We need a robot that climbs the stays of cable-stayed bridges and shakes them, so the dampers at the stay ends can be measured. The buyers are university bridge labs and small inspection crews. They work from the deck and have a plain mill and lathe back home, so they'll want to repair it themselves. Expect to build 3 a year. Parts and machining should stay around €20,000 each.

The stays have a smooth polyethylene sheath, 140 mm across, give or take 2 mm, and slope up to 70 degrees. It should carry 45 kg of instruments at 4.5 m a minute or better, with 50 m of cable back to the deck. On one trip it stops at three places or more, holds on, and shakes the stay crosswise with at least 140 N at 3 Hz. Traffic and the parapet leave 450 mm to each side of the stay's centre line. Below it we have 950 mm, measured square to the stay. Keep the whole thing under 60 kg. It goes on in pieces of at most 35 kg that two people can lift, and nothing loose may be handled over the water. Power is a small 230 V generator, 2 kW at most. It works outdoors from -5 to 45 °C.

We only start on a dry stay, but rain can catch it halfway up, and it mustn't slide then. If the power goes or the cable tears, it has to hold on by itself, and we must be able to get it down from the deck. Nobody climbs up after it.

**Design reasoning**

**1. What the steepest stay asks**

I count 53 kg of robot, 45 kg of payload and 22 kg of cable: 120 kg × 9.81 × sin 70° = 1,100 N downhill. Rolling adds an estimated 200 N, so the drive must give 1,300 N.

**2. Wheels for travel, a clamp for measuring**

A robot that steps with two clamps needs 250 steps of 0.2 m for 50 m, and a tank small enough to carry gives about six clampings. So wheels do the travelling and a clamp closes only for measuring. Four driven wheels of 60 × 30 mm sit on the downhill module. Two idlers on the uphill module steady it, and one of them measures distance.

**3. Three lines of contact, one of them sprung**

- The wheels press on two lines at 120 degrees, and urethane rollers press from below. Rigid rollers lose: each millimetre of stay diameter moves a roller 1.5 mm, so 138 to 142 mm needs 6 mm, while the tyres are squeezed by only 0.5 to 1 mm.
- Each drive-module spring gives 25 N/mm × 27 mm = 675 N. Four give 2,700 N, and at 120 degrees each upper line carries as much: 5,400 N on the drive wheels.
- On a steep stay the hanging masses pitch the robot and leave an estimated 4,000 N. Climbing then needs a friction of 1,300 / 4,000 = 0.33 (0.38 on a 138 mm stay, where 3,400 N are left). I assume 0.5 on a dry sheath.

**4. Two gear motors, four belt-driven wheels**

- A wheel straight on a gearhead puts 5,400 / 4 = 1,350 N on a shaft rated for 1,200 N. So each wheel has its own shaft in two bearings, and one AT10 belt joins two wheels to a motor.
- Each motor must give 1,300 N × 0.03 m / 2 = 19.5 N m, and is rated at 22. At 29 rpm the robot does 5.4 m a minute.
- A slip hub gives at 25 N m. That puts 980 N on the belt, whose six meshing teeth bear 1,350 N. Belt tension and that pull load the gearhead shaft with 1,090 N of its 1,200.
- The motors point down the panels' slope and reach 391 mm from the centre. Pointing up they would be narrower, but would put 8 kg above the stay, where it helps to tip the robot over.
- Outside the panel an open belt could catch a hand at the deck. A folded guard of 1 mm aluminium covers it and the motor pulley; four screws free it when the belt is to be tensioned.

**5. An air clamp that closes when power fails**

- Two opposed 63 mm cylinders at 8 bar press 2,350 N each after spring and friction. At 0.5 friction the two pads hold 2,350 N, twice the steepest pull. An electric screw clamp would stay shut with a dead cable; air can be let off by pulling a line.
- Equal pistons grip the stay where the wheels have put it, but give no stiffness across it. A lock therefore grips the lower rod. It holds 1,000 N against an estimated 720 N from the exciter.
- A hose from the deck could tear with the cable, so the air travels along: 0.8 litre at 15 bar. A clamping takes 1.05 bar, so (15 − 8) / 1.05 gives six.

**6. A sliding weight, not a spinning one**

- A rotating mass needs 140 / (2π × 3)² = 0.39 kg m, about 4 kg at 100 mm. It is no lighter, needs a twin to cancel its pull in the other direction, and ties force to frequency.
- 4.4 kg sliding ±100 mm at 3 Hz gives 4.4 × 0.1 × 355 = 156 N. The servo's inertia counts as 6.5 kg more, so the servo must pull with (4.4 + 6.5) × 35.5 + 43 = 430 N at the ends. The servo gives 600 N peak and 385 N continuously; the root mean square is 280 N.
- Two size 15 rails carry the weight on a mast below the stay, which also keeps the centre of mass low. The servo's pulley, two buffers, the 260 mm stroke and the weight itself add up to a mast of 640 mm.
- The weight passes at up to 1.9 m/s and could crush a hand at the deck. A folded guard, 547 mm long, encloses it and its belt from behind. Beside them the mast's web has blind pockets, as fingers would reach through windows.

**7. A hexagon of flat plates**

Castings need patterns for three robots a year, and welding softens 6061-T6 and pulls bearing seats out of line. The price aim settles it: flat 8 and 10 mm aluminium plates, screwed together, which a buyer can remake on a plain mill. Each module is 178 mm long and 300 mm across flats, and splits along the stay. Eight M8 bolts close the halves on 12 mm spacers and so load the springs. Tenons on the flanges bear in the end plates and share the bolts' load.

**8. Power stays on the deck**

Amplifiers, supplies and batteries sit in a deck cabinet, which saves mass on the stay. Four cables go up: servo power, servo encoder, mast sensors, and one for climbing motors and signals. A cord to an end plate takes their pull. A small box fuses the 24 V and switches the clamp valve. Air runs in 6 mm tube from tank through regulator and valve to a manifold.

**Making three a year**

- Panels, decks, end plates and flanges: drilled, then cut from plate. Window corners have 4 mm radii for an ordinary cutter; edge threads are tapped in a jig.
- Corner blocks: sawn hexagon bar, whose flats already give the 120 degree corner.
- Brackets, sliders, jaws and air blocks: milled. Each bearing seat is bored in the set-up that cuts the bracket's foot.
- Shafts, axles, rods and sleeves: turned stainless; wheel-shaft journals are ground.
- Tie plates and spacers: laser-cut, then drilled.
- Guards: laser-cut from 1 mm 5052 sheet and folded; 6061-T6 would crack at the bends.
- Tank: stainless tube with turned caps, welded.
- Weight and belt anchor: milled steel, zinc plated.
- Bought: motors, servo, belts, pulleys, wheels, bearings, rails, cylinders, rod lock, valves, sensors.

**Putting it together**

1. Weld and test the tank; fit its valves and gauge.
2. Build the wheel units, lay the belts over them, screw them to the panels and add the motors. A jack screw sets belt tension, reached through a window in the motor plate. Then put the guards over the belts.
3. Fit cylinders, guide rods and tank to the decks.
4. Build the mast, put the guard over its weight and hang it on its deck, then fit the rod lock and jaws.
5. Draw the sprung rollers down with their top screws.
6. Close each half with panels, flanges and end plates; add the valves; tie the modules together; lay tubes and cables.
7. Put spacers, pins and bolts into the lower half, where they stay captive.
8. At the bridge, fill the tank, set the upper half on the stay and tie it so that it can't slide, lift the lower half to it, tighten eight bolts and connect the tubes and plugs.

**Against the brief**

- Stay of 138 to 142 mm: met; spring load stays between 600 and 750 N.
- 70 degrees with 45 kg: not shown. The motors give 1,420 N at the tyres against 1,300, or 1,370 if the changes below bring the robot to 60 kg, and the rolling drag in that is estimated. Grip and rolling drag are to be tested; at 60 kg, a drag over 250 N calls for stronger motors.
- Speed: met, 5.4 m a minute against 4.5. Cable: met, 50 m.
- Shaking: met, 156 N at 3 Hz against 140.
- Three stops: met; four, or three if the clamp closes once while the tubes are being connected, with two clampings kept in reserve.
- Room: met, 391 of 450 mm sideways and 831 of 950 mm below.
- Mass: met on estimate. Adding up the pieces gives about 53 kg (57.1 kg with the 3.9 kg length of stay that is drawn), which I use for loads. The upper half comes to about 22 kg and the lower to about 31 kg, to be weighed. The stronger clamp and the new buffers have 7 kg left in all, and 4 kg in the lower half; whether they keep within that must still be worked out.
- Supply: met, 1,450 of 2,000 W at 230 V.
- -5 to 45 °C: to be tested, and only on a frost-free sheath. Rain on the electrics: not shown; the gear motors, the servo, their plugs, the clamp valve and the pressure switch have no seal rating yet, and sealed ones must be chosen.
- Rain on the way: missed on steep stays. Tyres and clamp press with 8,700 N (8,100 on a 138 mm stay), which holds the full load down to a friction of 0.13 (0.14). Where rain or frost may come (0.1), it carries its payload only to 40 degrees and climbs steeper stays empty. Near those limits the tyres alone would slide, so it must wait, clamped, until the sheath is dry. Before release the clamp must press twice as hard: 4,000 + 4 × 2,350 = 13,400 N then holds 1,340 N at 0.1, against a pull of 1,170 N with the robot at 60 kg. The thinnest stay leaves only 1,280 N, so wet grip must be measured before that clamp is sized. Frame, pads and a tank for twice the air must be worked out anew.
- Power loss: brakes and clamp close by themselves. Batteries drive it down; with a torn cable, a release line and a hand winch draw it down against the slip hubs. To be tested.
- Nothing loose over water: met for the robot itself. Closing bolts, washers, pins and spacers stay on the lower half. The payload's two M8 screws aren't in the model yet; they must come in the box with nylon retaining washers, 14 × 1 mm, and be put into the payload's plate indoors. Its 9 mm holes are sunk 15 mm wide and 2 mm deep on top, so that the screws can drop back but not out.
- Price: not costed; parts and machining must be quoted against the €20,000 before release. Flat plates, stock bar and catalogue units serve it.
- Repair: met for milled and turned parts; ground shafts, springs, folded guards, the junction board and the welded tank must be bought as spares.

Weak spots: it holds by friction alone, with no separate catch, so nobody may stand in line with the stay below it. This stays open: a catch must be worked out, or the buyers asked whether they can keep that line clear. The guards cover the weight and the belts outside the frame, but wheels and belt ends inside still run open to the weather and can be reached through the frame's windows, so hands must stay off while it drives, and covers for them must still be designed. Sheath beads over 1 mm must be dressed off first. Up the stay they can't be reached from the deck, so the buyers must say whether theirs have any. A runaway weight carries 34 J with the rotor's share and a buffer takes 29 J, so the end stop relies on the limit sensor braking the servo first. Before release it needs buffers that take the 34 J and the servo's push by themselves: 34 + 600 × 0.012 = 41 J. Those are bigger, and the buffers with their blocks already fill the room between the pulleys, so mast and stroke must be worked out anew. The model still has the weaker clamp with its frame, pads and tank, and the 29 J buffers. The payload's two screws and their retaining washers are not among its parts and must be ordered besides.

design.py (build123d, millimetres) builds the pieces and their assembly, and ends with product, the parts list, where each made piece names the folder of its shop programs. Its other words: bodies: what moves as one, the first standing still; joins: how the copies of a body hold; joints: a tree, each at 0 in the pose drawn; stops: copies that meet at the end of a range; couples: gears, screws, belts and cables; followers: pushed along until they touch; springs: their two ends; cables: drawn only; order: each copy with the way it comes from, and how far; show: about six seconds of the product at work; stands: false if it is held, hung or bolted down; mounted: what a wall, door or bench holds; carries: the load of its use; yearly: how many are made in a year; spec: the ratings, loads, sizes and flows of such a product; drives: what moves each axis; tools: tool points with their payload; tolerances: datums, sizes and fits that matter, by piece. Part 1 of 4:

FILE: design.py
"""Stay-cable climbing robot with cable exciter.

Two hexagonal modules close round the stay. The downhill one climbs on four belt-driven wheels; the uphill one
carries the air clamp, its tank, and the mast on which a servo shakes a weight.
The robot's own axes: x along the stay (downhill), y across, z away from the mast; origin in the downhill end face.
On a side panel, "up" is measured up its slope from the split corner and "out" from its outer face.
On the mast, "level" is measured from the deck that it hangs on and "depth" from the front of its web.
"""
import functools
import math

from build123d import *


# ---- The stay and the robot's place on it
STAY_D, STAY_WALL = 140, 8
STAY_UPHILL, STAY_DOWNHILL = 900, 330  # the length of stay that is drawn
STAY_SLOPE = 17
PAYLOAD_KG = 45
TRAVEL = 500  # uphill, on the drawn length of stay; the robot goes as far as its 50 m tether
# Limits of use: it climbs a dry sheath that is free of frost, to 70 degrees. Braked tyres and clamp together press with 8700 N, and hold the full load there
# down to a friction of 0.13. Where rain or frost (0.1) may overtake it, it carries its payload to 40 degrees only, and climbs steeper stays empty

# ---- Frame
MODULE, MODULE_GAP = 178, 18
FLATS, CORNER = 300, 165  # across the decks; from the middle to a split corner
# A set of spacers and bolts fits its stay within 2 mm. Each 4 mm more of diameter takes a set 6 mm thicker, and a 2 mm washer under the upper jaw
SPLIT = 12
END_T, WALL = 8, 10
OPENING_R = 106
PANEL_SLOPE = 60
WINDOW_R = 4
SIN, COS = math.sin(math.radians(PANEL_SLOPE)), math.cos(math.radians(PANEL_SLOPE))
RISE = (FLATS - SPLIT) / 2
SIDE = RISE / SIN
DECK_HALF = CORNER - SIDE * COS
MITRE = WALL * COS / SIN
INSIDE = MODULE - 2 * END_T
CLIMB_X = -MODULE / 2
CLAMP_X = CLIMB_X - MODULE - MODULE_GAP
END_SCREW_UP, END_SCREW_Y = (37, 130), 45
EYE_D, EYE_Y, EYE_Z = 18, 79, 103  # holes in the upper end plates, for lifting and for the shackles of the recovery rope
GLAND_D, GLAND_Y, GLAND_Z = 12, 23, 120.5  # M12 x 1.5 in the lower end plates
CORD_HOLES = ((82, 104), (95, 85))  # for the cord that anchors the tether
DRAIN_D, DRAIN_X, DRAIN_Y = 5.5, 76, 34  # at the downhill end of the bottom decks
PAYLOAD_X, PAYLOAD_Y = 64, 20  # two M8 under the climbing module, downhill of the servo so that a slung load hangs clear
BLOCK_AF, BLOCK_L, BLOCK_PITCH, PAIR = 24, 22, 69.5, 11  # hexagon blocks in the corners
BLOCK_Z = RISE - WALL - BLOCK_AF / 2
BLOCK_Y = CORNER - (WALL + BLOCK_AF / 2 + BLOCK_Z * COS) / SIN
BLOCK_UP = (CORNER - BLOCK_Y) * COS + BLOCK_Z * SIN
BLOCK_XS = (-BLOCK_PITCH, 0, BLOCK_PITCH)
SLOT_HALF, SIGHT_SLOT, BELT_SLOT_HALF, BELT_SLOT = 65, (111, 137), 67, (33.5, 63)
LOWER_WINDOW_X, LOWER_WINDOW_UP = (9, 66), (30, 128)
CLAMP_WINDOW_HALF, CLAMP_WINDOW_UP = 25, (75, 130)
IDLER_WINDOW_HALF, IDLER_WINDOW_UP = 20, (28, 66)
BLIND_WINDOW = ((63, 30), (63, 88), (18, 130))  # one half of the window in the clamp panels
DECK_WINDOW, KEEL_WINDOW = (124, 100), (100, 64)
ROOF_WINDOW_X, ROOF_WINDOW_HALF = (-66, -28), 45
FLANGE_T, FLANGE_OUT = 10, 33
FLANGE_IN, SPACER_IN, SPACER_LEG = 21, 10, 14
# Each flange reaches in with two legs, whose tenons bear in rebates of the end plates; the plates are pressed down on them as their screws are tightened.
# The 1600 N with which the bolts close a side then put 540 N on each flange screw and 810 N on each tenon; one bolt alone, twice that
LEG_X, LEG_REACH, TENON_FROM, TENON_L = 70, 46, 18, 4.8
REBATE_Y, REBATE_DEPTH = (10, 51), 5
NOTCH_HALF, NOTCH_DEPTH = 49, 4  # in the ear behind the gearhead, so that the belt can be slackened
SPACER_WINDOW_X, SPACER_WINDOW_Y = (17, 42), (-24, 1)
FLANGE_SCREW_X, FLANGE_SCREW_Y, FLANGE_SINK = (22, 46, 72), 13.8, 5.4  # screws from the split face into the panel's mitre
POST_D, POST_BORE, POST_L = 16, 8.5, 22  # posts for the rope that slings the lower half while it is bolted on
SHORT_EAR = 40  # half the length of the ears on the clamp module's flanges
BOLT_Y, LONG_BOLT_X, SHORT_BOLT_X = -19, 69, 25  # the bolts that close the halves
BOLT_HOLE, INSERT_D, INSERT_PITCH = 10, 12, 1.5  # they pass the lower flanges and screw into steel inserts in the upper ones
RETAINER_D, RETAINER_BORE, RETAINER_T, RETAINER_ROOM = 14, 7.9, 1, 15  # a retainer in the spacer lets each bolt drop back, but not out
SPACER_SCREW_X = 9  # the spacers are screwed to the lower flanges
PIN_D, PIN_L, PIN_SEAT, PIN_X = 8, 35, 8, -52  # two pins guide the halves together before the bolts meet their threads
TIE_L, TIE_W, TIE_T, TIE_X, TIE_Y = 70, 60, 6, 27, 22
TIE_HOLE_X = (MODULE + MODULE_GAP) / 2 - TIE_X

# ---- Wheels
WHEEL_D, WHEEL_W, WHEEL_CORE, WHEEL_HUB_D, WHEEL_HUB_L = 60, 30, 44, 26, 5.5
WHEEL_X = 46
SQUEEZE, ROLLER_SQUEEZE = 0.5, 1  # of a tyre on the stay
WHEEL_UP = CORNER * COS
WHEEL_FROM = WHEEL_UP - WHEEL_W / 2 - WHEEL_HUB_L
WHEEL_OUT = (STAY_D + WHEEL_D) / 2 - SQUEEZE - CORNER * SIN
BRACKET_W, BRACKET_T, BRACKET_NOSE, BRACKET_SCREW_X, BRACKET_EYE = 44, 12, 19, 14, 22
BRACKET_FOOT = -WHEEL_OUT - WALL
SHAFT_FROM, SHAFT_TO = 33, 98.5  # between the brackets
BRACKET_UP = (SHAFT_FROM - BRACKET_T / 2, SHAFT_TO + BRACKET_T / 2)
SHAFT_D, JOURNAL_D = 12, 10
# A wheel is keyed, and shut in between the shaft's collar and a pulley or sleeve that stands on the lower bearing's inner ring
COLLAR_D, COLLAR_L, HUB_PLAY, SHAFT_SLEEVE_BORE = 15, SHAFT_TO - WHEEL_UP - WHEEL_W / 2, 0.2, 12.2
RELIEF_W, RELIEF_DEPTH = 2, 0.2  # lets the grinding wheel run out at each shoulder
KEY_W, KEY_L, KEY_SEAT, KEY_UP = 4, 20, 2.5, (47, 80)  # DIN 6885
DOWEL_D, DOWEL_L = 4, 10
BEARINGS = {"6000": (10, 26, 8), "6001": (12, 28, 8), "608": (8, 22, 7)}  # sealed, clearance C3
SEAT_GRIP, JOURNAL_GRIP = 0.01, 0.005  # only the ring that turns is pressed, up to a shoulder: M7 in rollers and pulley, k6 on the wheel shafts
END_FLOAT = 0.2  # the ring that stands still slides in H7 or on g6, and has this much room before its shoulder
RING_D, RING_W, RING_L, READER_SCREW_X = 32, 10, 18, 13  # encoder of the measuring wheel
RING_UP = WHEEL_FROM - RING_L
IDLER_SLEEVE_L = WHEEL_FROM - SHAFT_FROM - HUB_PLAY
ENCODER_SLEEVE_L = IDLER_SLEEVE_L - RING_L
READER_H = BRACKET_FOOT - RING_D / 2 - 0.5

# ---- Climbing drive
AT10 = dict(pitch=10, teeth=16, back=1.1, land=0.9, tooth=(7.3, 5, 2.5), groove=(7.6, 5.2, 2.6), width=25)
CLIMB_BELT_L, CLIMB_BELT_UP = 550, 48
PINION_OUT = WHEEL_OUT + math.sqrt(((CLIMB_BELT_L - AT10["pitch"] * AT10["teeth"]) / 2 - WHEEL_X) ** 2 - WHEEL_X**2)
GEARHEAD, GEARHEAD_L, GEARHEAD_PCD, GEARHEAD_OFFSET = 90, 76, 104, 18  # 90 mm gearhead face
GEARHEAD_BOSS, GEARHEAD_SHAFT, GEARHEAD_SHAFT_L = 34, 18, 42
GEARHEAD_KEY, GEARHEAD_KEY_PROUD = 6, 2.5  # DIN 6885
GEARHEAD_END_THREAD = 14  # M6 to DIN 332 D
GEARHEAD_FLANGE = 10
GEARHEAD_HOLES = GEARHEAD_PCD / math.sqrt(2)
MOTOR_OUT = PINION_OUT - GEARHEAD_OFFSET
MOTOR_D, MOTOR_SEAM, MOTOR_CAP_D, MOTOR_CAP_FROM, MOTOR_L = 80, 206, 86, 232, 259
PLATE_UP, PLATE_T, PLATE_HALF, PLATE_OUT, PLATE_CHAMFER = 18, 12, 79, 128, 12
PLATE_SCREW_X, TAKE_UP = 12, 6
SLOT_SINK_W, SLOT_SINK = 12.5, 7.8  # the gearhead's bolts lie flush with the plate
JACK_L, JACK_T, JACK_OUT, JACK_SCREW_X = 36, 10, 19, 12  # a block under the plate, whose screw pushes the motor out to tension the belt
JACK_SCREW_L, JACK_HEAD = 16, 3.5
SPANNER_HALF, SPANNER_OUT = 24, (27, 72)  # a window in the plate, through which an 8 mm spanner swings 35 degrees each way on that screw
GUSSET_T, GUSSET_H, GUSSET_L, GUSSET_FLAT, GUSSET_TIP = 10, 47, 93, 18, 18
GUSSET_X = PLATE_HALF - GUSSET_T / 2
GUSSET_SCREW_UP, GUSSET_SCREW_OUT = (18, 38), (40, 75)
PINION_L, PINION_FROM, PINION_LIFT = 41, 2.5, 1
# The motor pulley is squeezed between two linings on a slip hub, and slips at 25 N m: over the gear motor's rated 22, and under its peak of 26,
# its brake's 30 and the 34 that the belt's teeth bear
SLIP_D, SLIP_BODY, SLIP_FLANGE, SLIP_GRIP, SLIP_END = 40, 28, 4, 21, 3
LINING_T, SLIP_RING_T, SLIP_SPRING_T, SLIP_SPRING_H = 2, 3, 2.25, 3
SLIP_SEAT = GEARHEAD_SHAFT_L - PLATE_T - PINION_LIFT  # the hub seats on the shaft's end
LINING_LEVELS = (SLIP_FLANGE, SLIP_FLANGE + LINING_T + SLIP_GRIP)
SLIP_RING_LEVEL = LINING_LEVELS[1] + LINING_T
SLIP_NUT_LEVEL = SLIP_RING_LEVEL + SLIP_RING_T + SLIP_SPRING_H

# ---- Sprung rollers
ROLLER_Z = (SPLIT - STAY_D - WHEEL_D) / 2 + ROLLER_SQUEEZE
ROLLER_X, REAR_ROLLER_X = 34, -41  # out of step with the wheels, so that a seam of the sheath meets them in turn; beads over 1 mm are dressed off first
ROD_Y, ROD_D, ROD_FOOT_D = 57, 10, 15
SPRING_D, SPRING_COILS, SPRING_L, SPRING_SEAT = 34, 6.5, 58, 5
# The rollers move 1.5 mm for each mm of the stay's diameter. Four springs of 25 N/mm press the drive wheels:
# 675 N each as fitted, 600 to 750 N over the span of a spacer set, and still 490 N on a stay 5 mm too thin
SPRING_WIRE, LIGHT_WIRE = 4.5, 3.5  # the light ones give 225 N as fitted: two of them keep the idlers on the stay
# A free spring is 3 mm shorter than its rod. The slider finds the rod first, and the top screw has 6 mm of thread in it before the spring takes any load:
# the screws draw a roller down, and let it off again
SPRING_FREE, ROD_TOP_THREAD = 85, 25
DROOP, BUMP = 10, 10  # the rollers' travel toward the stay and away from it
ROD_FOOT_Z = WALL - SPRING_SEAT - FLATS / 2
SLIDER_Z = ROD_FOOT_Z + SPRING_L
SLIDER_D, SLIDER_W, SLIDER_H, SLIDER_Y = 39, 24, 20, 18
SLIDER_RIM, SLIDER_DROP, SLIDER_STEP = 2, 17, 18.5  # a rim centres the spring; beside it the arm drops to the axle
AXLE_D, AXLE_PLAY, AXLE_END_L, AXLE_COLLAR_D = 12, 0.01, 14, 16
AXLE_SLEEVE_BORE, AXLE_SLEEVE_L = 12.2, 3 - END_FLOAT / 2
BUSH_D, BUSH_L = 12, 20

# ---- Air clamp
JAW_X = 17  # from the middle of the clamp module
CYLINDER_FACE, CYLINDER_HOLES = 75.5, 56.5  # ISO 21287 face
CYLINDER_BORE, PISTON_T, CYLINDER_END = 63, 12, 6
CYLINDER_ROD, ROD_FLATS, ROD_FLATS_L, ROD_THREAD, ROD_HOLE = 20, 17, 5, 10, 22
UPPER_CYLINDER_L, LOWER_CYLINDER_L, PORT_FROM_END = 43, 70, 8.2
# Both pistons press alike, so the stay is gripped where the wheels have put it and the frame is not lifted. On stays of 138 to 142 mm the upper gap
# is 3.5 to 5.5 and the lower one 18 to 12: neither piston reaches the end of its stroke. The pads hold 2350 N along a dry sheath, twice the steepest pull
JAW_FORCE = 2350  # at 8 bar, less spring and friction
UPPER_STROKE, UPPER_GAP, LOWER_STROKE, LOWER_GAP = 10, 4.5, 25, 15
# A lock then grips the lower rod where it stands, and makes that jaw the rigid one. It holds 1000 N each way; the exciter's peak puts at most 720 N on it
LOCK_X, LOCK_W, LOCK_H, LOCK_PORT = (-19, 37), 38, 36, (20, 22)
LOCK_SCREW_X, LOCK_SCREW_Y = (-14, 31), 14
JAW_L, JAW_W, JAW_T, JAW_H = 50, 112, 7.5, 18
JAW_EAR, JAW_FORK, JAW_ROD_Y, JAW_GUIDE = 13, 78, 47, 10.2
JAW_ROD_FOOT, JAW_ROD_L = 30, 70
PAD_T, PAD_ANGLE, PAD_HOLE = 3, 58, 24
UPPER_JAW_Z = (SPLIT + STAY_D) / 2 + UPPER_GAP + PAD_T + JAW_T
LOWER_JAW_Z = (SPLIT - STAY_D) / 2 - LOWER_GAP - PAD_T - JAW_T
UPPER_REACH = FLATS / 2 - WALL - UPPER_CYLINDER_L - UPPER_JAW_Z
LOWER_REACH = FLATS / 2 + LOWER_JAW_Z

# ---- Air tank and valves
G18, G18_PITCH, G18_DRILL, TUBE_D = 9.73, 0.907, 8.8, 6  # G1/8 ports
TANK_D, TANK_WALL, TANK_L, TANK_X, TANK_LIFT = 88.9, 2, 160, 8, 4.5
CAP_T, CAP_PORT = 8, 28
CAP_SPIGOT, CAP_HOLLOW_D, CAP_FLOOR = 3, 79.5, 6
COCK_PORT, COCK_ANGLE = 34, 45  # the drain cock lies lowest on a stay of that slope
COUPLING_L = 29  # its collar stands proud of the gauge
TANK_FOOT_L, TANK_FOOT_W, TANK_FOOT_H, TANK_FOOT_Y, TANK_SCREW_X = 68, 14, 7, 48, 27
VALVE_W, VALVE_L, VALVE_T, VALVE_DEPTH, VALVE_LEVEL = 27, 44, 18, 83, -33
VALVE_HOLE_X, VALVE_HOLE_Y, VALVE_PORT_Y = 9, 17.5, 8
MANIFOLD_L, MANIFOLD_T, GALLERY_X, GALLERY_Z, MANIFOLD_PORTS, MANIFOLD_SIDE_PORT = 92, 22, -2, 10, (12, -10, -32, -54), 1
SUPPLY_W, SUPPLY_L, SUPPLY_LEVEL, SUPPLY_PORTS, SUPPLY_SCREW_X = 30, 52, -30, (14, -8), -10  # a block behind the web, at the tank's pressure
PORT_THREAD, REGULATOR_L, THROTTLE_L, FITTING_L = 7.5, 46, 30, 19
TRANSMITTER_OUTLET = (-13, 0, 36)

# ---- Mast and exciter
WEB_X = -335
MAST_L, MAST_HALF, WEB_HALF, WEB_T = 640, 64, 66, 12
MAST_TOP_W, MAST_FOOT_W, MAST_KNEE = 92, 27, -250
MAST_SIDE_Y = MAST_HALF - WALL / 2
MAST_WINDOWS = (
    ((18, -22), (67, -22), (67, -145), (18, -145)),
    ((14, -195), (70, -195), (70, -260), (48, -398), (14, -398)),
    ((14, -435), (44, -435), (23, -580), (14, -580)),
)
WEB_WINDOW_Y, WEB_WINDOW_LEVELS = (20, 42), ((-100, -25), (-326, -245), (-463, -376), (-555, -510))
WEB_POCKETS = ((37, (-370, -332)), (37, (-501, -469)), (15, (-326, -281)), (15, (-434, -401)), (15, (-555, -521)))  # half width and levels, in the back
WEB_POCKET_DEPTH = 8
SIDE_SCREW_LEVELS = (-60, -170, -416, -600)
HANG_DEPTHS, HANG_WEB_Y = (33, 82), 20  # screws from the deck into the mast
TIE_HOLES = ((57, -420), (21, -622), (81, -240), (19, -178))  # spare, for cable ties
BAR, BAR_LEVELS = 16, (-232, -492)
FOOT_HALF, FOOT_H, FOOT_FRONT, FOOT_BACK, FOOT_TOP, TONGUE = 46, 50, 10, 27, -625, 15
FOOT_SCREW_Y, FOOT_SCREW_LEVEL = 26, -646
SERVO_LEVEL, SERVO, SERVO_FROM, SERVO_TO, SERVO_CAP_D, SERVO_END = -164, 110, 123, 271, 80, 303
REDUCER_D, REDUCER_L, REDUCER_PILOT, REDUCER_PCD, REDUCER_SHAFT, REDUCER_SHAFT_L = 80, 95, 60, 70, 20, 40  # size 80 planetary face
REDUCER_HOLES = REDUCER_PCD / math.sqrt(2)
REDUCER_HOLE, PILOT_DEPTH = 36, 3.5
POWER_SOCKET, ENCODER_SOCKET = (-80, 257), (-48, 290)
SHIELD_SCREW = (-46, -38, 168)  # takes the drain wire of the encoder cable
HTD5 = dict(pitch=5, teeth=30, back=1.17, land=0.57, tooth=(3, 1.8, 2.06), groove=(3.3, 2.4, 2.2), width=25)
EXCITER_BELT_L, EXCITER_BELT_DEPTH = 1050, -28.5
RETURN_SLACK, RETURN_TAKE_UP = 9, 2  # the return pulley slides up to let the belt over its flanges, and down to tension it
EXCITER_R = HTD5["pitch"] * HTD5["teeth"] / (2 * math.pi)
RETURN_LEVEL = SERVO_LEVEL - (EXCITER_BELT_L - HTD5["pitch"] * HTD5["teeth"]) / 2
PULLEY_W = 30
SLEEVE_D, SLEEVE_BORE, SLEEVE_L = 12, 8.2, 4
RAIL_Y, RAIL_L, RAIL_LEVEL, RAIL_PITCH, RAIL_HOLES = 48, 460, -410, 60, 8  # size 15 profile rail
RAIL_W, RAIL_H, RAIL_SINK, CARRIAGE_H, CARRIAGE_HOLES = 15, 15, 5.3, 28, 26
WEIGHT_W, WEIGHT_H, WEIGHT_T, WEIGHT_LEVEL = 142, 68, 45, -596
CHEEK_T, CHEEK_H = 5, 26  # the weight's sides cover the carriages
WEIGHT_GROOVE_W, WEIGHT_GROOVE, WEIGHT_GRIP = 60, 10, 25.5
WEIGHT_DEPTH = -WEB_T - CARRIAGE_H
STROKE, OVERRUN = 260, 25  # from buffer to buffer; from a limit sensor to its buffer
ANCHOR_NOSE, ANCHOR_FROM, ANCHOR_TO, ANCHOR_BACK, ANCHOR_FOOT = 24, 27, 57, 30, 15  # ties the weight to the belt
ANCHOR_SIDE, ANCHOR_FAR = HTD5["land"] - EXCITER_R, 14
ANCHOR_SCREW_Y, ANCHOR_SCREW_DEPTH = (-14, 5), -22
ANCHOR_GROOVE, ANCHOR_GROOVE_END = 3, 1.5
CLAMP_T, CLAMP_BACK, CLAMP_HEEL, CLAMP_HEEL_W, CLAMP_SCREW_LEVELS, CLAMP_SCREW_DEPTH = 6.5, 18, 1.5, 5, (34, 50), -8
ANCHOR_LEVEL = WEIGHT_LEVEL + WEIGHT_H / 2
NOSE_LOW, NOSE_HIGH = ANCHOR_LEVEL + ANCHOR_FROM, ANCHOR_LEVEL + ANCHOR_TO + STROKE
# Each buffer takes 29 J. A broken belt throws the weight on it with 14 J; a runaway at 2.5 m/s has 34 J with the rotor's,
# and 19 J once the limit sensor has had the servo brake it
BUFFER_D, BUFFER_END_D, BUFFER_BORE, BUFFER_H, BUFFER_FLOOR, BUFFER_STUD, BUFFER_DEPTH = 28, 22, 14, 26, 3, 12, 18.5
STOP_W, STOP_H, STOP_T, STOP_SCREW_Y = 36, 35, 18, 11
STOP_LEVELS = (NOSE_LOW - BUFFER_H - STOP_T / 2, NOSE_HIGH + BUFFER_H + STOP_T / 2)
SENSOR_LEVELS, SENSOR_L = (NOSE_LOW + OVERRUN, (NOSE_LOW + NOSE_HIGH) / 2, NOSE_HIGH - OVERRUN), 32  # 2 mm from the steel anchor
SPLITTER, SPLITTER_LEVEL, SPLITTER_SCREW_Y = 18, -445, 13
TRUNK_BUNDLE, BREAKOUT_BUNDLE, MAST_BUNDLE = 26, 12, 20.4  # inside the cable ties
MAST_TIE_LEVELS = (-443, -380)
HITCH_FROM = 320  # angle at which the anchor cord starts round the tether
PLUG_DROOP, PLUG_TURN = 20, -15  # of the power plug's outlet

# ---- Guards, folded from sheet
GUARD_T = 1
GUARD_EDGE = 3 * GUARD_T  # taken up by a bend; the corners stay open by as much, and let water out
BELT_GUARD_OUT, BELT_GUARD_H, BELT_GUARD_GAP = 131.5, 58, 0.5  # clears the motor pulley at the end of its take-up
BELT_GUARD_UP = PLATE_UP + PLATE_T + GUSSET_H + 2.5
BELT_GUARD_SCREWS = ((25, 32), (86, 9))  # out and up on each gusset
WEIGHT_GUARD_LEVELS, WEIGHT_GUARD_BACK, WEIGHT_GUARD_FRONT = (-651, -104), 79, 18  # reaches so far behind and before the back of the web
WEIGHT_GUARD_SCREW_LEVELS, GUARD_SPACER = (-625, -365, -130), 8

# ---- Junction box
BOX_W, BOX_H, BOX_T, BOX_R = 104, 38, 29, 3
BOX_FLOOR, BOX_RIM, BOX_HEEL, POCKET_R = 7, 3, 9, 4.5
BOX_POCKET, BOX_POCKET_Y = (BOX_W - 2 * BOX_RIM, BOX_H - BOX_HEEL - 2 * BOX_RIM), BOX_HEEL / 2
GASKET_T, GASKET_GAP = 2, 1.4  # the box seats on its heel and squeezes the foam by 30 %
BOX_SCREW_Y = (WALL - BOX_H) / 2
GLAND_X = -26
BOARD_X, BOARD_LIFT, EARTH_X = 17, 3, -42
BOARD_L, BOARD_W, BOARD_T, BOARD_HOLE_X = 56, 22, 1.6, 24.5
SOCKETS = {"tether": (0, -6.5), "valve": (-16, 6.5), "pressure switch": (-8.5, 6.5), "tank pressure": (-1, 6.5), "odometer": (9, 6.5)}

# ---- Screws: pitch, clearance hole, head diameter, key, counterbore diameter
METRIC = {3: (0.5, 3.4, 5.5, 2.5, 6.5), 4: (0.7, 4.5, 7, 3, 8), 5: (0.8, 5.5, 8.5, 4, 9.5), 6: (1, 6.6, 10, 5, 11), 8: (1.25, 9, 13, 6, 15), 10: (1.5, 11, 16, 8, 18)}
SUNK = 0.4  # of a cap head under the face
POINT = 0.3  # height of a drill's point, per diameter
LEAD_IN = 0.5

UP = (Align.CENTER, Align.CENTER, Align.MIN)
DOWN = (Align.CENTER, Align.CENTER, Align.MAX)
BOTH = (-1, 1)
PX, NX, PY, NY, PZ, NZ = (1, 0, 0), (-1, 0, 0), (0, 1, 0), (0, -1, 0), (0, 0, 1), (0, 0, -1)


# ======================================================================== features


def facing(way, *points):
    """Places at these points whose z points that way."""
    return [Location(Plane(origin=point, z_dir=way)) for point in points]


def square(pitch, x=0, y=0, z=0):
    return [(x + i * pitch / 2, y + j * pitch / 2, z) for i in BOTH for j in BOTH]


def at(points, z):
    return [(p[0], p[1], z) for p in points]


def spun(*outline):
    """A solid of revolution about z, from (radius, height) corners."""
    return Solid.revolve(Face(Wire.make_polygon([(r, 0, z) for r, z in outline])), 360, Axis.Z)


def bore(*outline):
    """Cuts a hole at the current locations; (diameter, depth) corners from its mouth inward."""
    corners = [(d / 2, -depth) for d, depth in outline]
    add(spun((0, corners[0][1]), *corners, *([(0, corners[-1][1])] if corners[-1][0] else [])), mode=Mode.SUBTRACT)


def drilled(d, depth):
    bore((d, 0), (d, depth))


def tapped(size, depth, spare=3):
    """A blind thread; the tap drill goes some pitches deeper."""
    core = size - METRIC[size][0]
    end = depth + spare * METRIC[size][0]
    bore((size, 0), (size, depth), (core, depth), (core, end), (0, end + POINT * core))


def clearance(size, depth):
    drilled(METRIC[size][1], depth)


def counterbored(size, depth, sink=None):
    _, hole, _, _, wide = METRIC[size]
    sink = sink or size + SUNK
    bore((wide, 0), (wide, sink), (hole, sink), (hole, depth))


def countersunk(size, depth):
    hole, wide = METRIC[size][1], 2.24 * size
    bore((wide, 0), (hole, (wide - hole) / 2), (hole, depth))


def reamed(d, depth):
    """A blind H7 hole with a lead-in; the drill goes a little deeper."""
    core, end = d - 0.2, depth + 0.5
    bore((d + 0.6, 0), (d, 0.3), (d, depth), (core, depth), (core, end), (0, end + POINT * core))


def dowel_hole():
    reamed(DOWEL_D, DOWEL_L / 2 + 0.5)


def window(x, y, depth=WALL, top=0):
    """Cuts a window or pocket from x[0] to x[1] and y[0] to y[1], down from z = top."""
    outline = Face.make_rect(abs(x[1] - x[0]), abs(y[1] - y[0]))
    outline = outline.fillet_2d(WINDOW_R, outline.vertices())
    extrude(Pos(sum(x) / 2, sum(y) / 2, top) * outline, amount=depth, dir=NZ, mode=Mode.SUBTRACT)


def corners_near(sketch, points):
    return [v for v in sketch.vertices() if any(math.dist((v.X, v.Y), p) < 0.01 for p in points)]


# ======================================================================== frame

END_SCREWS = [(s * (CORNER - up * COS - WALL / 2 * SIN), up * SIN - WALL / 2 * COS) for s in BOTH for up in END_SCREW_UP]
DECK_END_SCREWS = [(s * END_SCREW_Y, RISE - WALL / 2) for s in BOTH]
REBATE, REBATES = (REBATE_Y[1] - REBATE_Y[0], FLANGE_T + WINDOW_R), [(s * (CORNER - sum(REBATE_Y) / 2), (FLANGE_T - WINDOW_R) / 2) for s in BOTH]  # open toward the split
FLANGE_SCREWS = [(s * x, FLANGE_SCREW_Y, 0) for s in BOTH for x in FLANGE_SCREW_X]
SPACER_SCREWS = [(s * SPACER_SCREW_X, BOLT_Y) for s in BOTH]
PAIR_SCREWS = [(x + s * PAIR / 2, BLOCK_UP) for x in BLOCK_XS for s in BOTH]
DECK_SCREWS = [(x, s * BLOCK_Y) for x in BLOCK_XS for s in BOTH]
HANG_SCREWS = [(WEB_X - CLAMP_X + depth, s * MAST_SIDE_Y) for depth in HANG_DEPTHS for s in BOTH] + [(WEB_X - CLAMP_X - WEB_T / 2, s * HANG_WEB_Y) for s in BOTH]
JAW_RODS = [(JAW_X, s * JAW_ROD_Y) for s in BOTH]
LOCK_SCREWS = [(x, s * LOCK_SCREW_Y) for x in LOCK_SCREW_X for s in BOTH]
TANK_SCREWS = [(TANK_X + i * TANK_SCREW_X, j * TANK_FOOT_Y) for i in BOTH for j in BOTH]


def end_plate_blank():
    with BuildPart() as plate:
        with BuildSketch():
            Polygon((-CORNER, 0), (CORNER, 0), (DECK_HALF, RISE), (-DECK_HALF, RISE), align=None)
            Circle(OPENING_R, mode=Mode.SUBTRACT)
        extrude(amount=-END_T)
        with BuildSketch(Plane.XY.offset(-END_T)):
            with Locations(*REBATES):
                RectangleRounded(*REBATE, WINDOW_R)
        extrude(amount=REBATE_DEPTH, mode=Mode.SUBTRACT)
        with Locations(*END_SCREWS, *DECK_END_SCREWS):
            clearance(5, END_T)
    return plate.part


def make_upper_end_plate():
    with BuildPart() as plate:
        add(end_plate_blank())
        with Locations(*[(s * EYE_Y, EYE_Z) for s in BOTH]):
            drilled(EYE_D, END_T)
    return plate.part


def make_lower_end_plate():
    with BuildPart() as plate:
        add(end_plate_blank())
        with Locations(*[(s * GLAND_Y, GLAND_Z) for s in BOTH]):
            drilled(GLAND_D, END_T)
        with Locations(*CORD_HOLES):
            drilled(4.5, END_T)
    return plate.part


def mitred(low, high, end_screws):
    """A plate between the end plates, mitred along both long edges and tapped in both ends."""
    with BuildPart() as plate:
        with BuildSketch(Plane.YZ):
            Polygon((low + MITRE, -WALL), (high - MITRE, -WALL), (high, 0), (low, 0), align=None)
        extrude(amount=INSIDE / 2, both=True)
        for s, way in ((1, PX), (-1, NX)):
            with Locations(*facing(way, *[(s * INSIDE / 2, y, -WALL / 2) for y in end_screws])):
                tapped(5, 9.5)
    return plate.part


@functools.cache
def panel_blank():
    with BuildPart() as panel:
        add(mitred(FLANGE_T / SIN, SIDE, END_SCREW_UP))
        with Locations(*PAIR_SCREWS):
            counterbored(4, WALL)
        with Locations(*[Rot(-PANEL_SLOPE, 0, 0) * Pos(0, 0, FLANGE_T) * place for place in facing(NZ, *FLANGE_SCREWS)]):
            tapped(4, 6.5, 2)
    return panel.part


@functools.cache
def wheel_panel_blank():
    with BuildPart() as panel:
        add(panel_blank())
        brackets = [(s * WHEEL_X, up) for s in BOTH for up in BRACKET_UP]
        with Locations(*[(x + s * BRACKET_SCREW_X, up) for x, up in brackets for s in BOTH]):
            counterbored(5, WALL)
        with Locations(*facing(NZ, *[(x, up, -WALL) for x, up in brackets])):
            dowel_hole()
    return panel.part


def make_drive_panel():
    with BuildPart() as panel:
        add(wheel_panel_blank())
        window((-SLOT_HALF, SLOT_HALF), SIGHT_SLOT)
        window((-BELT_SLOT_HALF, BELT_SLOT_HALF), BELT_SLOT)
        with Locations(*[(s * GUSSET_X, PLATE_UP + PLATE_T + up) for s in BOTH for up in GUSSET_SCREW_UP]):
            clearance(5, WALL)
        with Locations(*[(s * PLATE_SCREW_X, PLATE_UP + PLATE_T / 2) for s in BOTH]):
            clearance(5, WALL)
    return panel.part


def make_idler_panel():
    with BuildPart() as panel:
        add(wheel_panel_blank())
        window((-CLAMP_WINDOW_HALF, CLAMP_WINDOW_HALF), CLAMP_WINDOW_UP)
        window((-IDLER_WINDOW_HALF, IDLER_WINDOW_HALF), IDLER_WINDOW_UP)
        with Locations(*[(i * WHEEL_X + j * READER_SCREW_X, RING_UP + RING_W / 2) for i in BOTH for j in BOTH]):
            drilled(3, WALL)  # M3, for the encoder's reader
        with Locations(*facing(NZ, *[(s * WHEEL_X, WHEEL_UP, -WALL) for s in BOTH])):
            countersunk(8, WALL)  # for the rope post
    return panel.part


def make_window_panel():
    with BuildPart() as panel:
        add(panel_blank())
        for s in BOTH:
            window([s * x for x in LOWER_WINDOW_X], LOWER_WINDOW_UP)
    return panel.part


def make_clamp_panel():
    with BuildPart() as panel:
        add(panel_blank())
        with BuildSketch() as outline:
            Polygon(*BLIND_WINDOW, *[(-x, up) for x, up in BLIND_WINDOW[::-1]], align=None)
            fillet(outline.vertices(), WINDOW_R)
        extrude(amount=-WALL, mode=Mode.SUBTRACT)
    return panel.part


@functools.cache
def deck_blank(tie_side):
    with BuildPart() as deck:
        add(mitred(-DECK_HALF, DECK_HALF, (-END_SCREW_Y, END_SCREW_Y)))
        with Locations(*DECK_SCREWS):
            counterbored(4, WALL)
        with Locations(*[(tie_side * TIE_HOLE_X, s * TIE_Y) for s in BOTH]):
            drilled(6, WALL)  # M6, for the tie plate
    return deck.part


def rod_seats(x):
    """Spring seats, and holes for the screws of the guide rods."""
    with Locations(*[(x, s * ROD_Y) for s in BOTH]):
        countersunk(6, WALL)
    with Locations(*facing(NZ, *[(x, s * ROD_Y, -WALL) for s in BOTH])):
        drilled(SPRING_D + 1, SPRING_SEAT)


def drains():
    with Locations(*[(DRAIN_X, s * DRAIN_Y) for s in BOTH]):
        drilled(DRAIN_D, WALL)


def make_climbing_top_deck():
    with BuildPart() as deck:
        add(deck_blank(-1))
        window(*[(-size / 2, size / 2) for size in DECK_WINDOW])
    return deck.part


def make_climbing_bottom_deck():
    with BuildPart() as deck:
        add(deck_blank(-1))
        for s in BOTH:
            rod_seats(s * ROLLER_X)
        window(*[(-size / 2, size / 2) for size in KEEL_WINDOW])
        drains()
        with Locations(*[(PAYLOAD_X, s * PAYLOAD_Y) for s in BOTH]):
            drilled(8, WALL)  # M8
    return deck.part


def make_clamp_top_deck():
    with BuildPart() as deck:
        add(deck_blank(1))
        window(ROOF_WINDOW_X, (-ROOF_WINDOW_HALF, ROOF_WINDOW_HALF))
        with Locations(*square(CYLINDER_HOLES, JAW_X)):
            countersunk(8, WALL)
        with Locations(*JAW_RODS):
            countersunk(6, WALL)
        with Locations(*TANK_SCREWS):
            clearance(6, WALL)
    return deck.part


def make_clamp_bottom_deck():
    with BuildPart() as deck:
        add(deck_blank(1))
        rod_seats(REAR_ROLLER_X)
        drains()
        with Locations(*JAW_RODS):
            countersunk(6, WALL)
        with Locations((JAW_X, 0)):
            drilled(ROD_HOLE, WALL)
        with Locations(*square(CYLINDER_HOLES, JAW_X)):
            clearance(8, WALL)
        with Locations(*[(JAW_X + x, y) for x, y in LOCK_SCREWS]):
            drilled(5, WALL)  # M5
        with Locations(*HANG_SCREWS):
            clearance(6, WALL)
    return deck.part


def make_corner_block():
    with BuildPart() as block:
        with BuildSketch(Plane.YZ):
            RegularPolygon(BLOCK_AF / 2, 6, major_radius=False)
        extrude(amount=BLOCK_L / 2, both=True)
        with Locations((0, 0, BLOCK_AF / 2)):
            tapped(4, 7.5)
        with Locations(*[Rot(PANEL_SLOPE, 0, 0) * Pos(s * PAIR / 2, 0, BLOCK_AF / 2) for s in BOTH]):
            tapped(4, 7.5)
    return block.part


def split_plate(ear, inner, rounded, thickness, bolt_x, hole):
    """A plate on the split. Its ear stands out of the frame; inner is the rest of one half of its outline."""
    half = inner[0][0]
    gap = 0.5 if ear > half else 0
    side = [(ear, -FLANGE_OUT), *([(ear, -gap), (half, -gap)] if ear != half else []), *inner]
    hollow = [(s * x, y) for s in BOTH for x, y in rounded + [(ear, 0)] * (ear < half)]
    with BuildPart() as plate:
        with BuildSketch() as outline:
            Polygon(*side, *[(-x, y) for x, y in side[::-1]], align=None)
            fillet(corners_near(outline, hollow), WINDOW_R)
            if gap:
                with Locations(*[(s * half, WINDOW_R - gap) for s in BOTH]):
                    Circle(WINDOW_R, mode=Mode.SUBTRACT)  # relief for the end plate's corner
        extrude(amount=thickness)
        with Locations(*[(s * bolt_x, BOLT_Y, thickness) for s in BOTH]):
            drilled(hole, thickness)
    return plate.part


def flange(ear, bolt_x, hole):
    tenon = INSIDE / 2 + TENON_L
    leg = [(INSIDE / 2, TENON_FROM), (tenon, TENON_FROM), (tenon, LEG_REACH), (LEG_X, LEG_REACH), (LEG_X, FLANGE_IN)]
    with BuildPart() as plate:
        add(split_plate(ear, leg, [leg[0], leg[-1]], FLANGE_T, bolt_x, hole))
        with Locations(*facing(NZ, *FLANGE_SCREWS)):
            counterbored(4, FLANGE_T, FLANGE_SINK)
    return plate.part


def lower_flange(ear, bolt_x):
    with BuildPart() as plate:
        add(flange(ear, bolt_x, BOLT_HOLE))
        with Locations(*at(SPACER_SCREWS, FLANGE_T)):
            drilled(5, FLANGE_T)  # M5
    return plate.part


def make_long_flange():
    return lower_flange(MODULE / 2, LONG_BOLT_X)


def make_short_flange():
    return lower_flange(SHORT_EAR, SHORT_BOLT_X)


def make_long_upper_flange():
    with BuildPart() as plate:
        add(flange(MODULE / 2, LONG_BOLT_X, INSERT_D))
        with BuildSketch():
            with Locations((0, -FLANGE_OUT)):
                SlotOverall(2 * NOTCH_HALF, 2 * NOTCH_DEPTH)
        extrude(amount=FLANGE_T, mode=Mode.SUBTRACT)
        with Locations(*facing(NZ, (PIN_X, BOLT_Y, 0))):
            bore((PIN_D + 3, 0), (PIN_D + 1, 1), (PIN_D + 1, FLANGE_T))
    return plate.part


def make_short_upper_flange():
    return flange(SHORT_EAR, SHORT_BOLT_X, INSERT_D)


def split_spacer(ear, bolt_x):
    """Its legs reach in under the end plates."""
    leg, reach = MODULE / 2 - SPACER_LEG, CORNER - OPENING_R
    with BuildPart() as spacer:
        add(split_plate(ear, [(MODULE / 2, reach), (leg, reach), (leg, SPACER_IN)], [(leg, SPACER_IN)], SPLIT, bolt_x, RETAINER_ROOM))
        with Locations(*at(SPACER_SCREWS, SPLIT)):
            countersunk(5, SPLIT)
    return spacer.part


def make_long_spacer():
    with BuildPart() as spacer:
        add(split_spacer(MODULE / 2, LONG_BOLT_X))
        for s in BOTH:
            window([s * x for x in SPACER_WINDOW_X], SPACER_WINDOW_Y, SPLIT, SPLIT)
        with Locations((PIN_X, BOLT_Y, SPLIT)):
            reamed(PIN_D, PIN_SEAT)
    return spacer.part


def make_short_spacer():
    return split_spacer(SHORT_EAR, SHORT_BOLT_X)


def make_rope_post():
    with BuildPart() as post:
        with BuildSketch():
            Circle(POST_D / 2)
            Circle(POST_BORE / 2, mode=Mode.SUBTRACT)
        extrude(amount=POST_L)
    return post.part


def make_tie_plate():
    with BuildPart() as plate:
        with BuildSketch():
            RectangleRounded(TIE_L, TIE_W, WINDOW_R)
        extrude(amount=TIE_T)
        with Locations((0, 0, TIE_T)), GridLocations(2 * TIE_X, 2 * TIE_Y, 2, 2):
            clearance(6, TIE_T)
    return plate.part


# ======================================================================== climbing drive


def make_motor_plate():
    with BuildPart() as plate:
        with BuildSketch() as outline:
            Rectangle(2 * PLATE_HALF, PLATE_OUT, align=(Align.CENTER, Align.MIN))
            chamfer(outline.vertices().group_by(Axis.Y)[-1], PLATE_CHAMFER)
            with Locations((0, PINION_OUT)):  # the slots let the motor tension the belt
                SlotCenterToCenter(TAKE_UP, GEARHEAD_BOSS + 0.4, rotation=90, mode=Mode.SUBTRACT)
            with Locations(*square(GEARHEAD_HOLES, 0, MOTOR_OUT)):
                SlotCenterToCenter(TAKE_UP, METRIC[6][1], rotation=90, mode=Mode.SUBTRACT)
        extrude(amount=-PLATE_T)
        with BuildSketch(Plane.XY.offset(-PLATE_T)):
            with Locations(*square(GEARHEAD_HOLES, 0, MOTOR_OUT)):
                SlotCenterToCenter(TAKE_UP, SLOT_SINK_W, rotation=90)
        extrude(amount=SLOT_SINK, mode=Mode.SUBTRACT)
        window((-SPANNER_HALF, SPANNER_HALF), SPANNER_OUT, PLATE_T)
        with Locations(*[(s * JACK_SCREW_X, JACK_OUT) for s in BOTH]):
            clearance(4, PLATE_T)
        with Locations(*[(s * GUSSET_X, out) for s in BOTH for out in GUSSET_SCREW_OUT]):
            clearance(5, PLATE_T)
        with Locations(*facing(NY, *[(s * PLATE_SCREW_X, 0, -PLATE_T / 2) for s in BOTH])):
            tapped(5, 11.5)
    return plate.part


def make_jack_block():
    with BuildPart() as block:
        Box(JACK_L, JACK_T, JACK_T, align=UP)
        with Locations(*[(s * JACK_SCREW_X, 0, JACK_T) for s in BOTH]):
            drilled(4, JACK_T)  # M4
        with Locations(*facing(PY, (0, JACK_T / 2, JACK_T / 2))):
            drilled(5, JACK_T)  # M5
    return block.part


def make_gusset():
    with BuildPart() as gusset:
        with BuildSketch():
            Polygon((0, 0), (GUSSET_L, 0), (GUSSET_L, GUSSET_TIP), (GUSSET_FLAT, GUSSET_H), (0, GUSSET_H), align=None)
        extrude(amount=GUSSET_T / 2, both=True)
        with Locations(*facing(NX, *[(0, up, 0) for up in GUSSET_SCREW_UP])):
            tapped(5, 11.5)
        with Locations(*[(out, up, GUSSET_T / 2) for out, up in BELT_GUARD_SCREWS]):
            drilled(4, GUSSET_T)  # M4, for the belt guard
        with Locations(*facing(NY, *[(out, 0, 0) for out in GUSSET_SCREW_OUT])):
            tapped(5, 9.5)
    return gusset.part


def make_bearing_bracket():
    seat, deep = BEARINGS["6000"][1], BEARINGS["6000"][2] + END_FLOAT
    with BuildPart() as bracket:
        with BuildSketch() as outline:
            with Locations((0, -BRACKET_FOOT)):
                Rectangle(BRACKET_W, BRACKET_FOOT + BRACKET_NOSE, align=(Align.CENTER, Align.MIN))
            chamfer(outline.vertices().group_by(Axis.Y)[-1], 6)
        extrude(amount=-BRACKET_T)
        bore((seat + 2 * LEAD_IN, 0), (seat, LEAD_IN), (seat, deep), (BRACKET_EYE, deep), (BRACKET_EYE, BRACKET_T))
        with Locations(*facing(NY, *[(s * BRACKET_SCREW_X, -BRACKET_FOOT, -BRACKET_T / 2) for s in BOTH])):
            tapped(5, 13)
        with Locations(*facing(NY, (0, -BRACKET_FOOT, -BRACKET_T / 2))):
            dowel_hole()
    return bracket.part


def make_wheel_shaft():
    span, end, r, j = SHAFT_TO - SHAFT_FROM, BEARINGS["6000"][2], (SHAFT_D - 0.02) / 2, (JOURNAL_D + JOURNAL_GRIP) / 2
    relief = JOURNAL_D / 2 - RELIEF_DEPTH
    journal = [(0, -end), (j - LEAD_IN, -end), (j, LEAD_IN - end), (j, -RELIEF_W), (relief, -RELIEF_W), (relief, 0)]
    body = [(r - 0.3, 0), (r, 0.3), (r, span - COLLAR_L), (COLLAR_D / 2, span - COLLAR_L), (COLLAR_D / 2, span)]
    with BuildPart() as shaft:
        with BuildSketch(Plane.XZ):
            Polygon(*journal, *body, *[(x, span - z) for x, z in journal[::-1]], align=None)
        revolve(axis=Axis.Z)
        with BuildSketch(Plane.YZ.offset(SHAFT_D / 2 - KEY_SEAT)):
            with Locations(*[(0, up - SHAFT_FROM) for up in KEY_UP]):
                SlotOverall(KEY_L, KEY_W, rotation=90)
        extrude(amount=KEY_SEAT, mode=Mode.SUBTRACT)
    return shaft.part


def shaft_sleeve(long):
    with BuildPart() as sleeve:
        with BuildSketch():
            Circle(COLLAR_D / 2)
            Circle(SHAFT_SLEEVE_BORE / 2, mode=Mode.SUBTRACT)
        extrude(amount=long)
    return sleeve.part


def make_idler_sleeve():
    return shaft_sleeve(IDLER_SLEEVE_L)


def make_encoder_sleeve():
    return shaft_sleeve(ENCODER_SLEEVE_L)


# ======================================================================== sprung rollers


def stepped_rod(foot, top):
    r = (ROD_D - 0.06) / 2
    with BuildPart() as rod:
        with BuildSketch(Plane.XZ):
            Polygon((0, 0), (ROD_FOOT_D / 2 - LEAD_IN, 0), (ROD_FOOT_D / 2, LEAD_IN), (ROD_FOOT_D / 2, foot - LEAD_IN), (ROD_FOOT_D / 2 - LEAD_IN, foot),
                    (r, foot), (r, top - LEAD_IN), (r - LEAD_IN, top), (0, top), align=None)
        revolve(axis=Axis.Z)
        with Locations(*facing(NZ, (0, 0, 0))):
            tapped(6, 13)
    return rod.part


def make_guide_rod():
    top = SPRING_L + SLIDER_H + DROOP
    with BuildPart() as rod:
        add(stepped_rod(SPRING_L - BUMP, top))
        with Locations((0, 0, top)):
            tapped(6, ROD_TOP_THREAD)
    return rod.part


def make_slider():
    """z = 0 is the seat of the spring."""
    inner, axle = SLIDER_Y - ROD_Y, ROLLER_Z - SLIDER_Z
    with BuildPart() as slider:
        with BuildSketch(Plane.XY.offset(-SLIDER_RIM)) as outline:
            Circle(SLIDER_D / 2)
            Rectangle(SLIDER_W, -inner, align=(Align.CENTER, Align.MAX))
            fillet(outline.vertices().filter_by_position(Axis.Y, inner + 1, -1), 6.5)
        extrude(amount=SLIDER_RIM + SLIDER_H)
        with Locations((0, inner, -SLIDER_DROP)):
            Box(SLIDER_W, -inner - SLIDER_STEP, SLIDER_DROP, align=(Align.CENTER, Align.MIN, Align.MIN))
        Cylinder((SPRING_D + 1) / 2, SLIDER_RIM, align=DOWN, mode=Mode.SUBTRACT)
        with Locations((0, 0, SLIDER_H)):
            bore((BUSH_D + 2 * LEAD_IN, 0), (BUSH_D, LEAD_IN), (BUSH_D, SLIDER_H))
        with Locations(*facing(NY, (0, inner, axle))):
            reamed(AXLE_D, AXLE_END_L + 0.5)
        with Locations(*facing(PX, (SLIDER_W / 2, inner + AXLE_END_L / 2, axle))):
            drilled(4, SLIDER_W / 2)  # M4, for the set screw
    return slider.part


def make_roller_axle():
    collar, end, r = WHEEL_W / 2 - BEARINGS["6001"][2], SLIDER_Y + AXLE_END_L, (AXLE_D - AXLE_PLAY) / 2
    half = [(AXLE_COLLAR_D / 2, collar), (r, collar), (r, end - LEAD_IN), (r - LEAD_IN, end), (0, end)]
    with BuildPart() as axle:
        with BuildSketch(Plane.XZ):
            Polygon(*[(x, -z) for x, z in half[::-1]], *half, align=None)
        revolve(axis=Axis.Z)
    return axle.part


def make_roller_sleeve():
    with BuildPart() as sleeve:
        with BuildSketch():
            Circle(AXLE_COLLAR_D / 2)
            Circle(AXLE_SLEEVE_BORE / 2, mode=Mode.SUBTRACT)
        extrude(amount=AXLE_SLEEVE_L)
    return sleeve.part


def coil_spring(wire):
    with BuildPart() as spring:
        with BuildSketch():
            Circle(SPRING_D / 2)
            Circle(SPRING_D / 2 - wire, mode=Mode.SUBTRACT)
        extrude(amount=SPRING_L)
    return spring.part


def make_spring():
    return coil_spring(SPRING_WIRE)


def make_light_spring():
    return coil_spring(LIGHT_WIRE)


# ======================================================================== air clamp

JAW_CENTRE = JAW_T + PAD_T + STAY_D / 2

def make_jaw():
    """Its ears slide on two guide rods, which take the pull along the stay off the cylinder."""
    with BuildPart() as jaw:
        with BuildSketch(Plane.YZ) as outline:
            with Locations((0, -JAW_EAR)):
                Rectangle(JAW_W, JAW_EAR + JAW_H, align=(Align.CENTER, Align.MIN))
                Rectangle(JAW_FORK, JAW_EAR, align=(Align.CENTER, Align.MIN), mode=Mode.SUBTRACT)
            with Locations((0, JAW_CENTRE)):
                Circle(STAY_D / 2 + PAD_T, mode=Mode.SUBTRACT)
            fillet(corners_near(outline, [(s * JAW_FORK / 2, 0) for s in BOTH]), 8.5)
        extrude(amount=JAW_L / 2, both=True)
        with Locations(*[(0, s * JAW_ROD_Y, JAW_H) for s in BOTH]):
            drilled(JAW_GUIDE, JAW_H + JAW_EAR)
        with Locations((0, 0, JAW_T)):
            countersunk(ROD_THREAD, JAW_T)
            Cone(1.12 * ROD_THREAD, 1.12 * ROD_THREAD + 1.5, 1.5, align=UP, mode=Mode.SUBTRACT)  # the countersink runs out in the hollow
    return jaw.part


def make_jaw_rod():
    return stepped_rod(JAW_ROD_FOOT, JAW_ROD_L)


def make_jaw_pad():
    axis = Axis((0, 0, PAD_T + STAY_D / 2), PX)
    with BuildPart() as pad:
        with BuildSketch(Plane.XZ):
            Rectangle(JAW_L, PAD_T, align=(Align.CENTER, Align.MIN))
        revolve(axis=axis, revolution_arc=PAD_ANGLE / 2)
        mirror(about=Plane.XZ)
        Cylinder(PAD_HOLE / 2, 2 * PAD_T, align=UP, mode=Mode.SUBTRACT)  # lets the jaw's screw through
    return pad.part


def make_tank_tube():
    with BuildPart() as tube:
        with BuildSketch():
            Circle(TANK_D / 2)
            Circle(TANK_D / 2 - TANK_WALL, mode=Mode.SUBTRACT)
        extrude(amount=TANK_L / 2 - CAP_T, both=True)
    return tube.part


def tank_cap(*ports):
    r, spigot = TANK_D / 2, TANK_D / 2 - TANK_WALL - 0.25
    with BuildPart() as cap:
        with BuildSketch(Plane.XZ):
            Polygon((0, -CAP_SPIGOT), (spigot - LEAD_IN, -CAP_SPIGOT), (spigot, LEAD_IN - CAP_SPIGOT), (spigot, 0), (r - 0.8, 0), (r, 0.8),
                    (r, CAP_T - 0.8), (r - 0.8, CAP_T), (0, CAP_T), align=None)
        revolve(axis=Axis.Z)
        with Locations(*facing(NZ, (0, 0, -CAP_SPIGOT))):
            drilled(CAP_HOLLOW_D, CAP_SPIGOT + CAP_T - CAP_FLOOR)
        with Locations(*[(x, y, CAP_T) for x, y in ports]):
            drilled(G18, CAP_FLOOR)
    return cap.part


COCK_AT = (COCK_PORT * math.sin(math.radians(COCK_ANGLE)), COCK_PORT * math.cos(math.radians(COCK_ANGLE)))


def make_tank_cap():
    return tank_cap((0, 0), (-CAP_PORT, 0))


def make_filling_cap():
    return tank_cap((0, 0), (-CAP_PORT, 0), COCK_AT)


def make_tank_foot():
    with BuildPart() as foot:
        with BuildSketch(Plane.XZ):
            Rectangle(TANK_FOOT_L, TANK_FOOT_H, align=(Align.CENTER, Align.MIN))
            with Locations((0, TANK_LIFT + TANK_D / 2)):
                Circle(TANK_D / 2, mode=Mode.SUBTRACT)
        extrude(amount=TANK_FOOT_W / 2, both=True)
        with Locations(*[(s * TANK_SCREW_X, 0, TANK_FOOT_H) for s in BOTH]):
            drilled(6, TANK_FOOT_H)  # M6
    return foot.part


MANIFOLD_END, MANIFOLD_SIDE = VALVE_L / 2 - MANIFOLD_L, (VALVE_W / 2, MANIFOLD_SIDE_PORT, GALLERY_Z)
SUPPLY_END, SUPPLY_TAPS = (0, -SUPPLY_L / 2, MANIFOLD_T / 2), [(SUPPLY_W / 2, y, MANIFOLD_T / 2) for y in SUPPLY_PORTS]
SUPPLY_SCREWS = [(SUPPLY_SCREW_X, y) for y in SUPPLY_PORTS]


def air_port(deep):
    """A G1/8 port, drilled on to this depth."""
    bore((G18, 0), (G18, PORT_THREAD), (G18_DRILL, PORT_THREAD), (G18_DRILL, deep), (0, deep + POINT * G18_DRILL))


def make_manifold():
    with BuildPart() as block:
        with Locations((0, MANIFOLD_END + MANIFOLD_L / 2)):
            Box(VALVE_W, MANIFOLD_L, MANIFOLD_T, align=UP)
        with Locations(*facing(NY, (GALLERY_X, MANIFOLD_END, GALLERY_Z))):
            air_port(MANIFOLD_PORTS[0] - MANIFOLD_END + 4)
        with Locations(*[(GALLERY_X, y, MANIFOLD_T) for y in MANIFOLD_PORTS]):
            air_port(MANIFOLD_T - GALLERY_Z - 2)
        with Locations(*facing(PX, MANIFOLD_SIDE)):
            air_port(VALVE_W / 2 - GALLERY_X - 2)
        with Locations(*[(VALVE_HOLE_X, s * VALVE_HOLE_Y, MANIFOLD_T) for s in BOTH]):
            counterbored(3, MANIFOLD_T, MANIFOLD_T - VALVE_T)
    return block.part


def make_supply_block():
    """Joins the tank's tube, the pressure transmitter and the regulator."""
    with BuildPart() as block:
        Box(SUPPLY_W, SUPPLY_L, MANIFOLD_T, align=UP)
        with Locations(*facing(NY, SUPPLY_END)):
            air_port(SUPPLY_L / 2 + SUPPLY_PORTS[0] + 4)
        with Locations(*facing(PX, *SUPPLY_TAPS)):
            air_port(SUPPLY_W / 2 - 2)
        with Locations(*at(SUPPLY_SCREWS, MANIFOLD_T)):
            counterbored(3, MANIFOLD_T, MANIFOLD_T - VALVE_T)
    return block.part


# ======================================================================== mast and exciter

RAIL_LEVELS = [RAIL_LEVEL + (k - (RAIL_HOLES - 1) / 2) * RAIL_PITCH for k in range(RAIL_HOLES)]
SIDE_SCREWS = [(s * MAST_SIDE_Y, level) for s in BOTH for level in SIDE_SCREW_LEVELS]
WEIGHT_SCREWS = [p[:2] for s in BOTH for p in square(CARRIAGE_HOLES, s * RAIL_Y)]


def make_mast_web():
    side = [(WEB_HALF, 0), (WEB_HALF, -MAST_L), (FOOT_HALF, -MAST_L), (FOOT_HALF, -MAST_L - TONGUE)]
    with BuildPart() as web:
        with BuildSketch() as outline:
            Polygon(*side[::-1], *[(-x, y) for x, y in side], align=None)
            fillet(corners_near(outline, [(s * FOOT_HALF, -MAST_L) for s in BOTH]), WINDOW_R)
            with Locations((0, RETURN_LEVEL + (RETURN_SLACK - RETURN_TAKE_UP) / 2)):
                SlotCenterToCenter(RETURN_SLACK + RETURN_TAKE_UP, METRIC[8][1], rotation=90, mode=Mode.SUBTRACT)
        extrude(amount=-WEB_T)
        for levels in WEB_WINDOW_LEVELS:
            deep = WEB_T if levels[1] > WEIGHT_GUARD_LEVELS[1] else WEB_POCKET_DEPTH  # blind beside the weight, to keep fingers out
            for s in BOTH:
                window([s * y for y in WEB_WINDOW_Y], levels, deep, deep - WEB_T)
        for half, levels in WEB_POCKETS:
            window((-half, half), levels, WEB_POCKET_DEPTH, WEB_POCKET_DEPTH - WEB_T)
        with Locations((0, SERVO_LEVEL)):
            bore((REDUCER_PILOT + 2 * LEAD_IN, 0), (REDUCER_PILOT, LEAD_IN), (REDUCER_PILOT, PILOT_DEPTH), (REDUCER_HOLE, PILOT_DEPTH), (REDUCER_HOLE, WEB_T))
        with Locations(*facing(NZ, *square(REDUCER_HOLES, 0, SERVO_LEVEL, -WEB_T))):
            counterbored(6, WEB_T)
        with Locations(*facing(NZ, *[(y, level, -WEB_T) for y, level in SIDE_SCREWS])):
            counterbored(5, WEB_T)
        with Locations(*[(s * RAIL_Y, level) for s in BOTH for level in RAIL_LEVELS]):
            drilled(4, WEB_T)  # M4
        with Locations(*[(s * STOP_SCREW_Y, level) for s in BOTH for level in STOP_LEVELS]):
            clearance(6, WEB_T)
        with Locations(*[(0, level) for level in SENSOR_LEVELS]):
            drilled(8, WEB_T)  # M8 x 1
        with Locations(*[(s * SPLITTER_SCREW_Y, SPLITTER_LEVEL) for s in BOTH], *[(-x, SUPPLY_LEVEL + y) for x, y in SUPPLY_SCREWS]):
            drilled(3, WEB_T)  # M3
        with Locations(*[(s * FOOT_SCREW_Y, FOOT_SCREW_LEVEL) for s in BOTH]):
            drilled(5, WEB_T)  # M5
        for s, way in ((1, PX), (-1, NX)):
            with Locations(*facing(way, *[(s * WEB_HALF, level, -WEB_T / 2) for level in WEIGHT_GUARD_SCREW_LEVELS])):
                tapped(4, 8)
        with Locations(*facing(PY, *[(s * HANG_WEB_Y, 0, -WEB_T / 2) for s in BOTH])):
            tapped(6, 12)
    return web.part
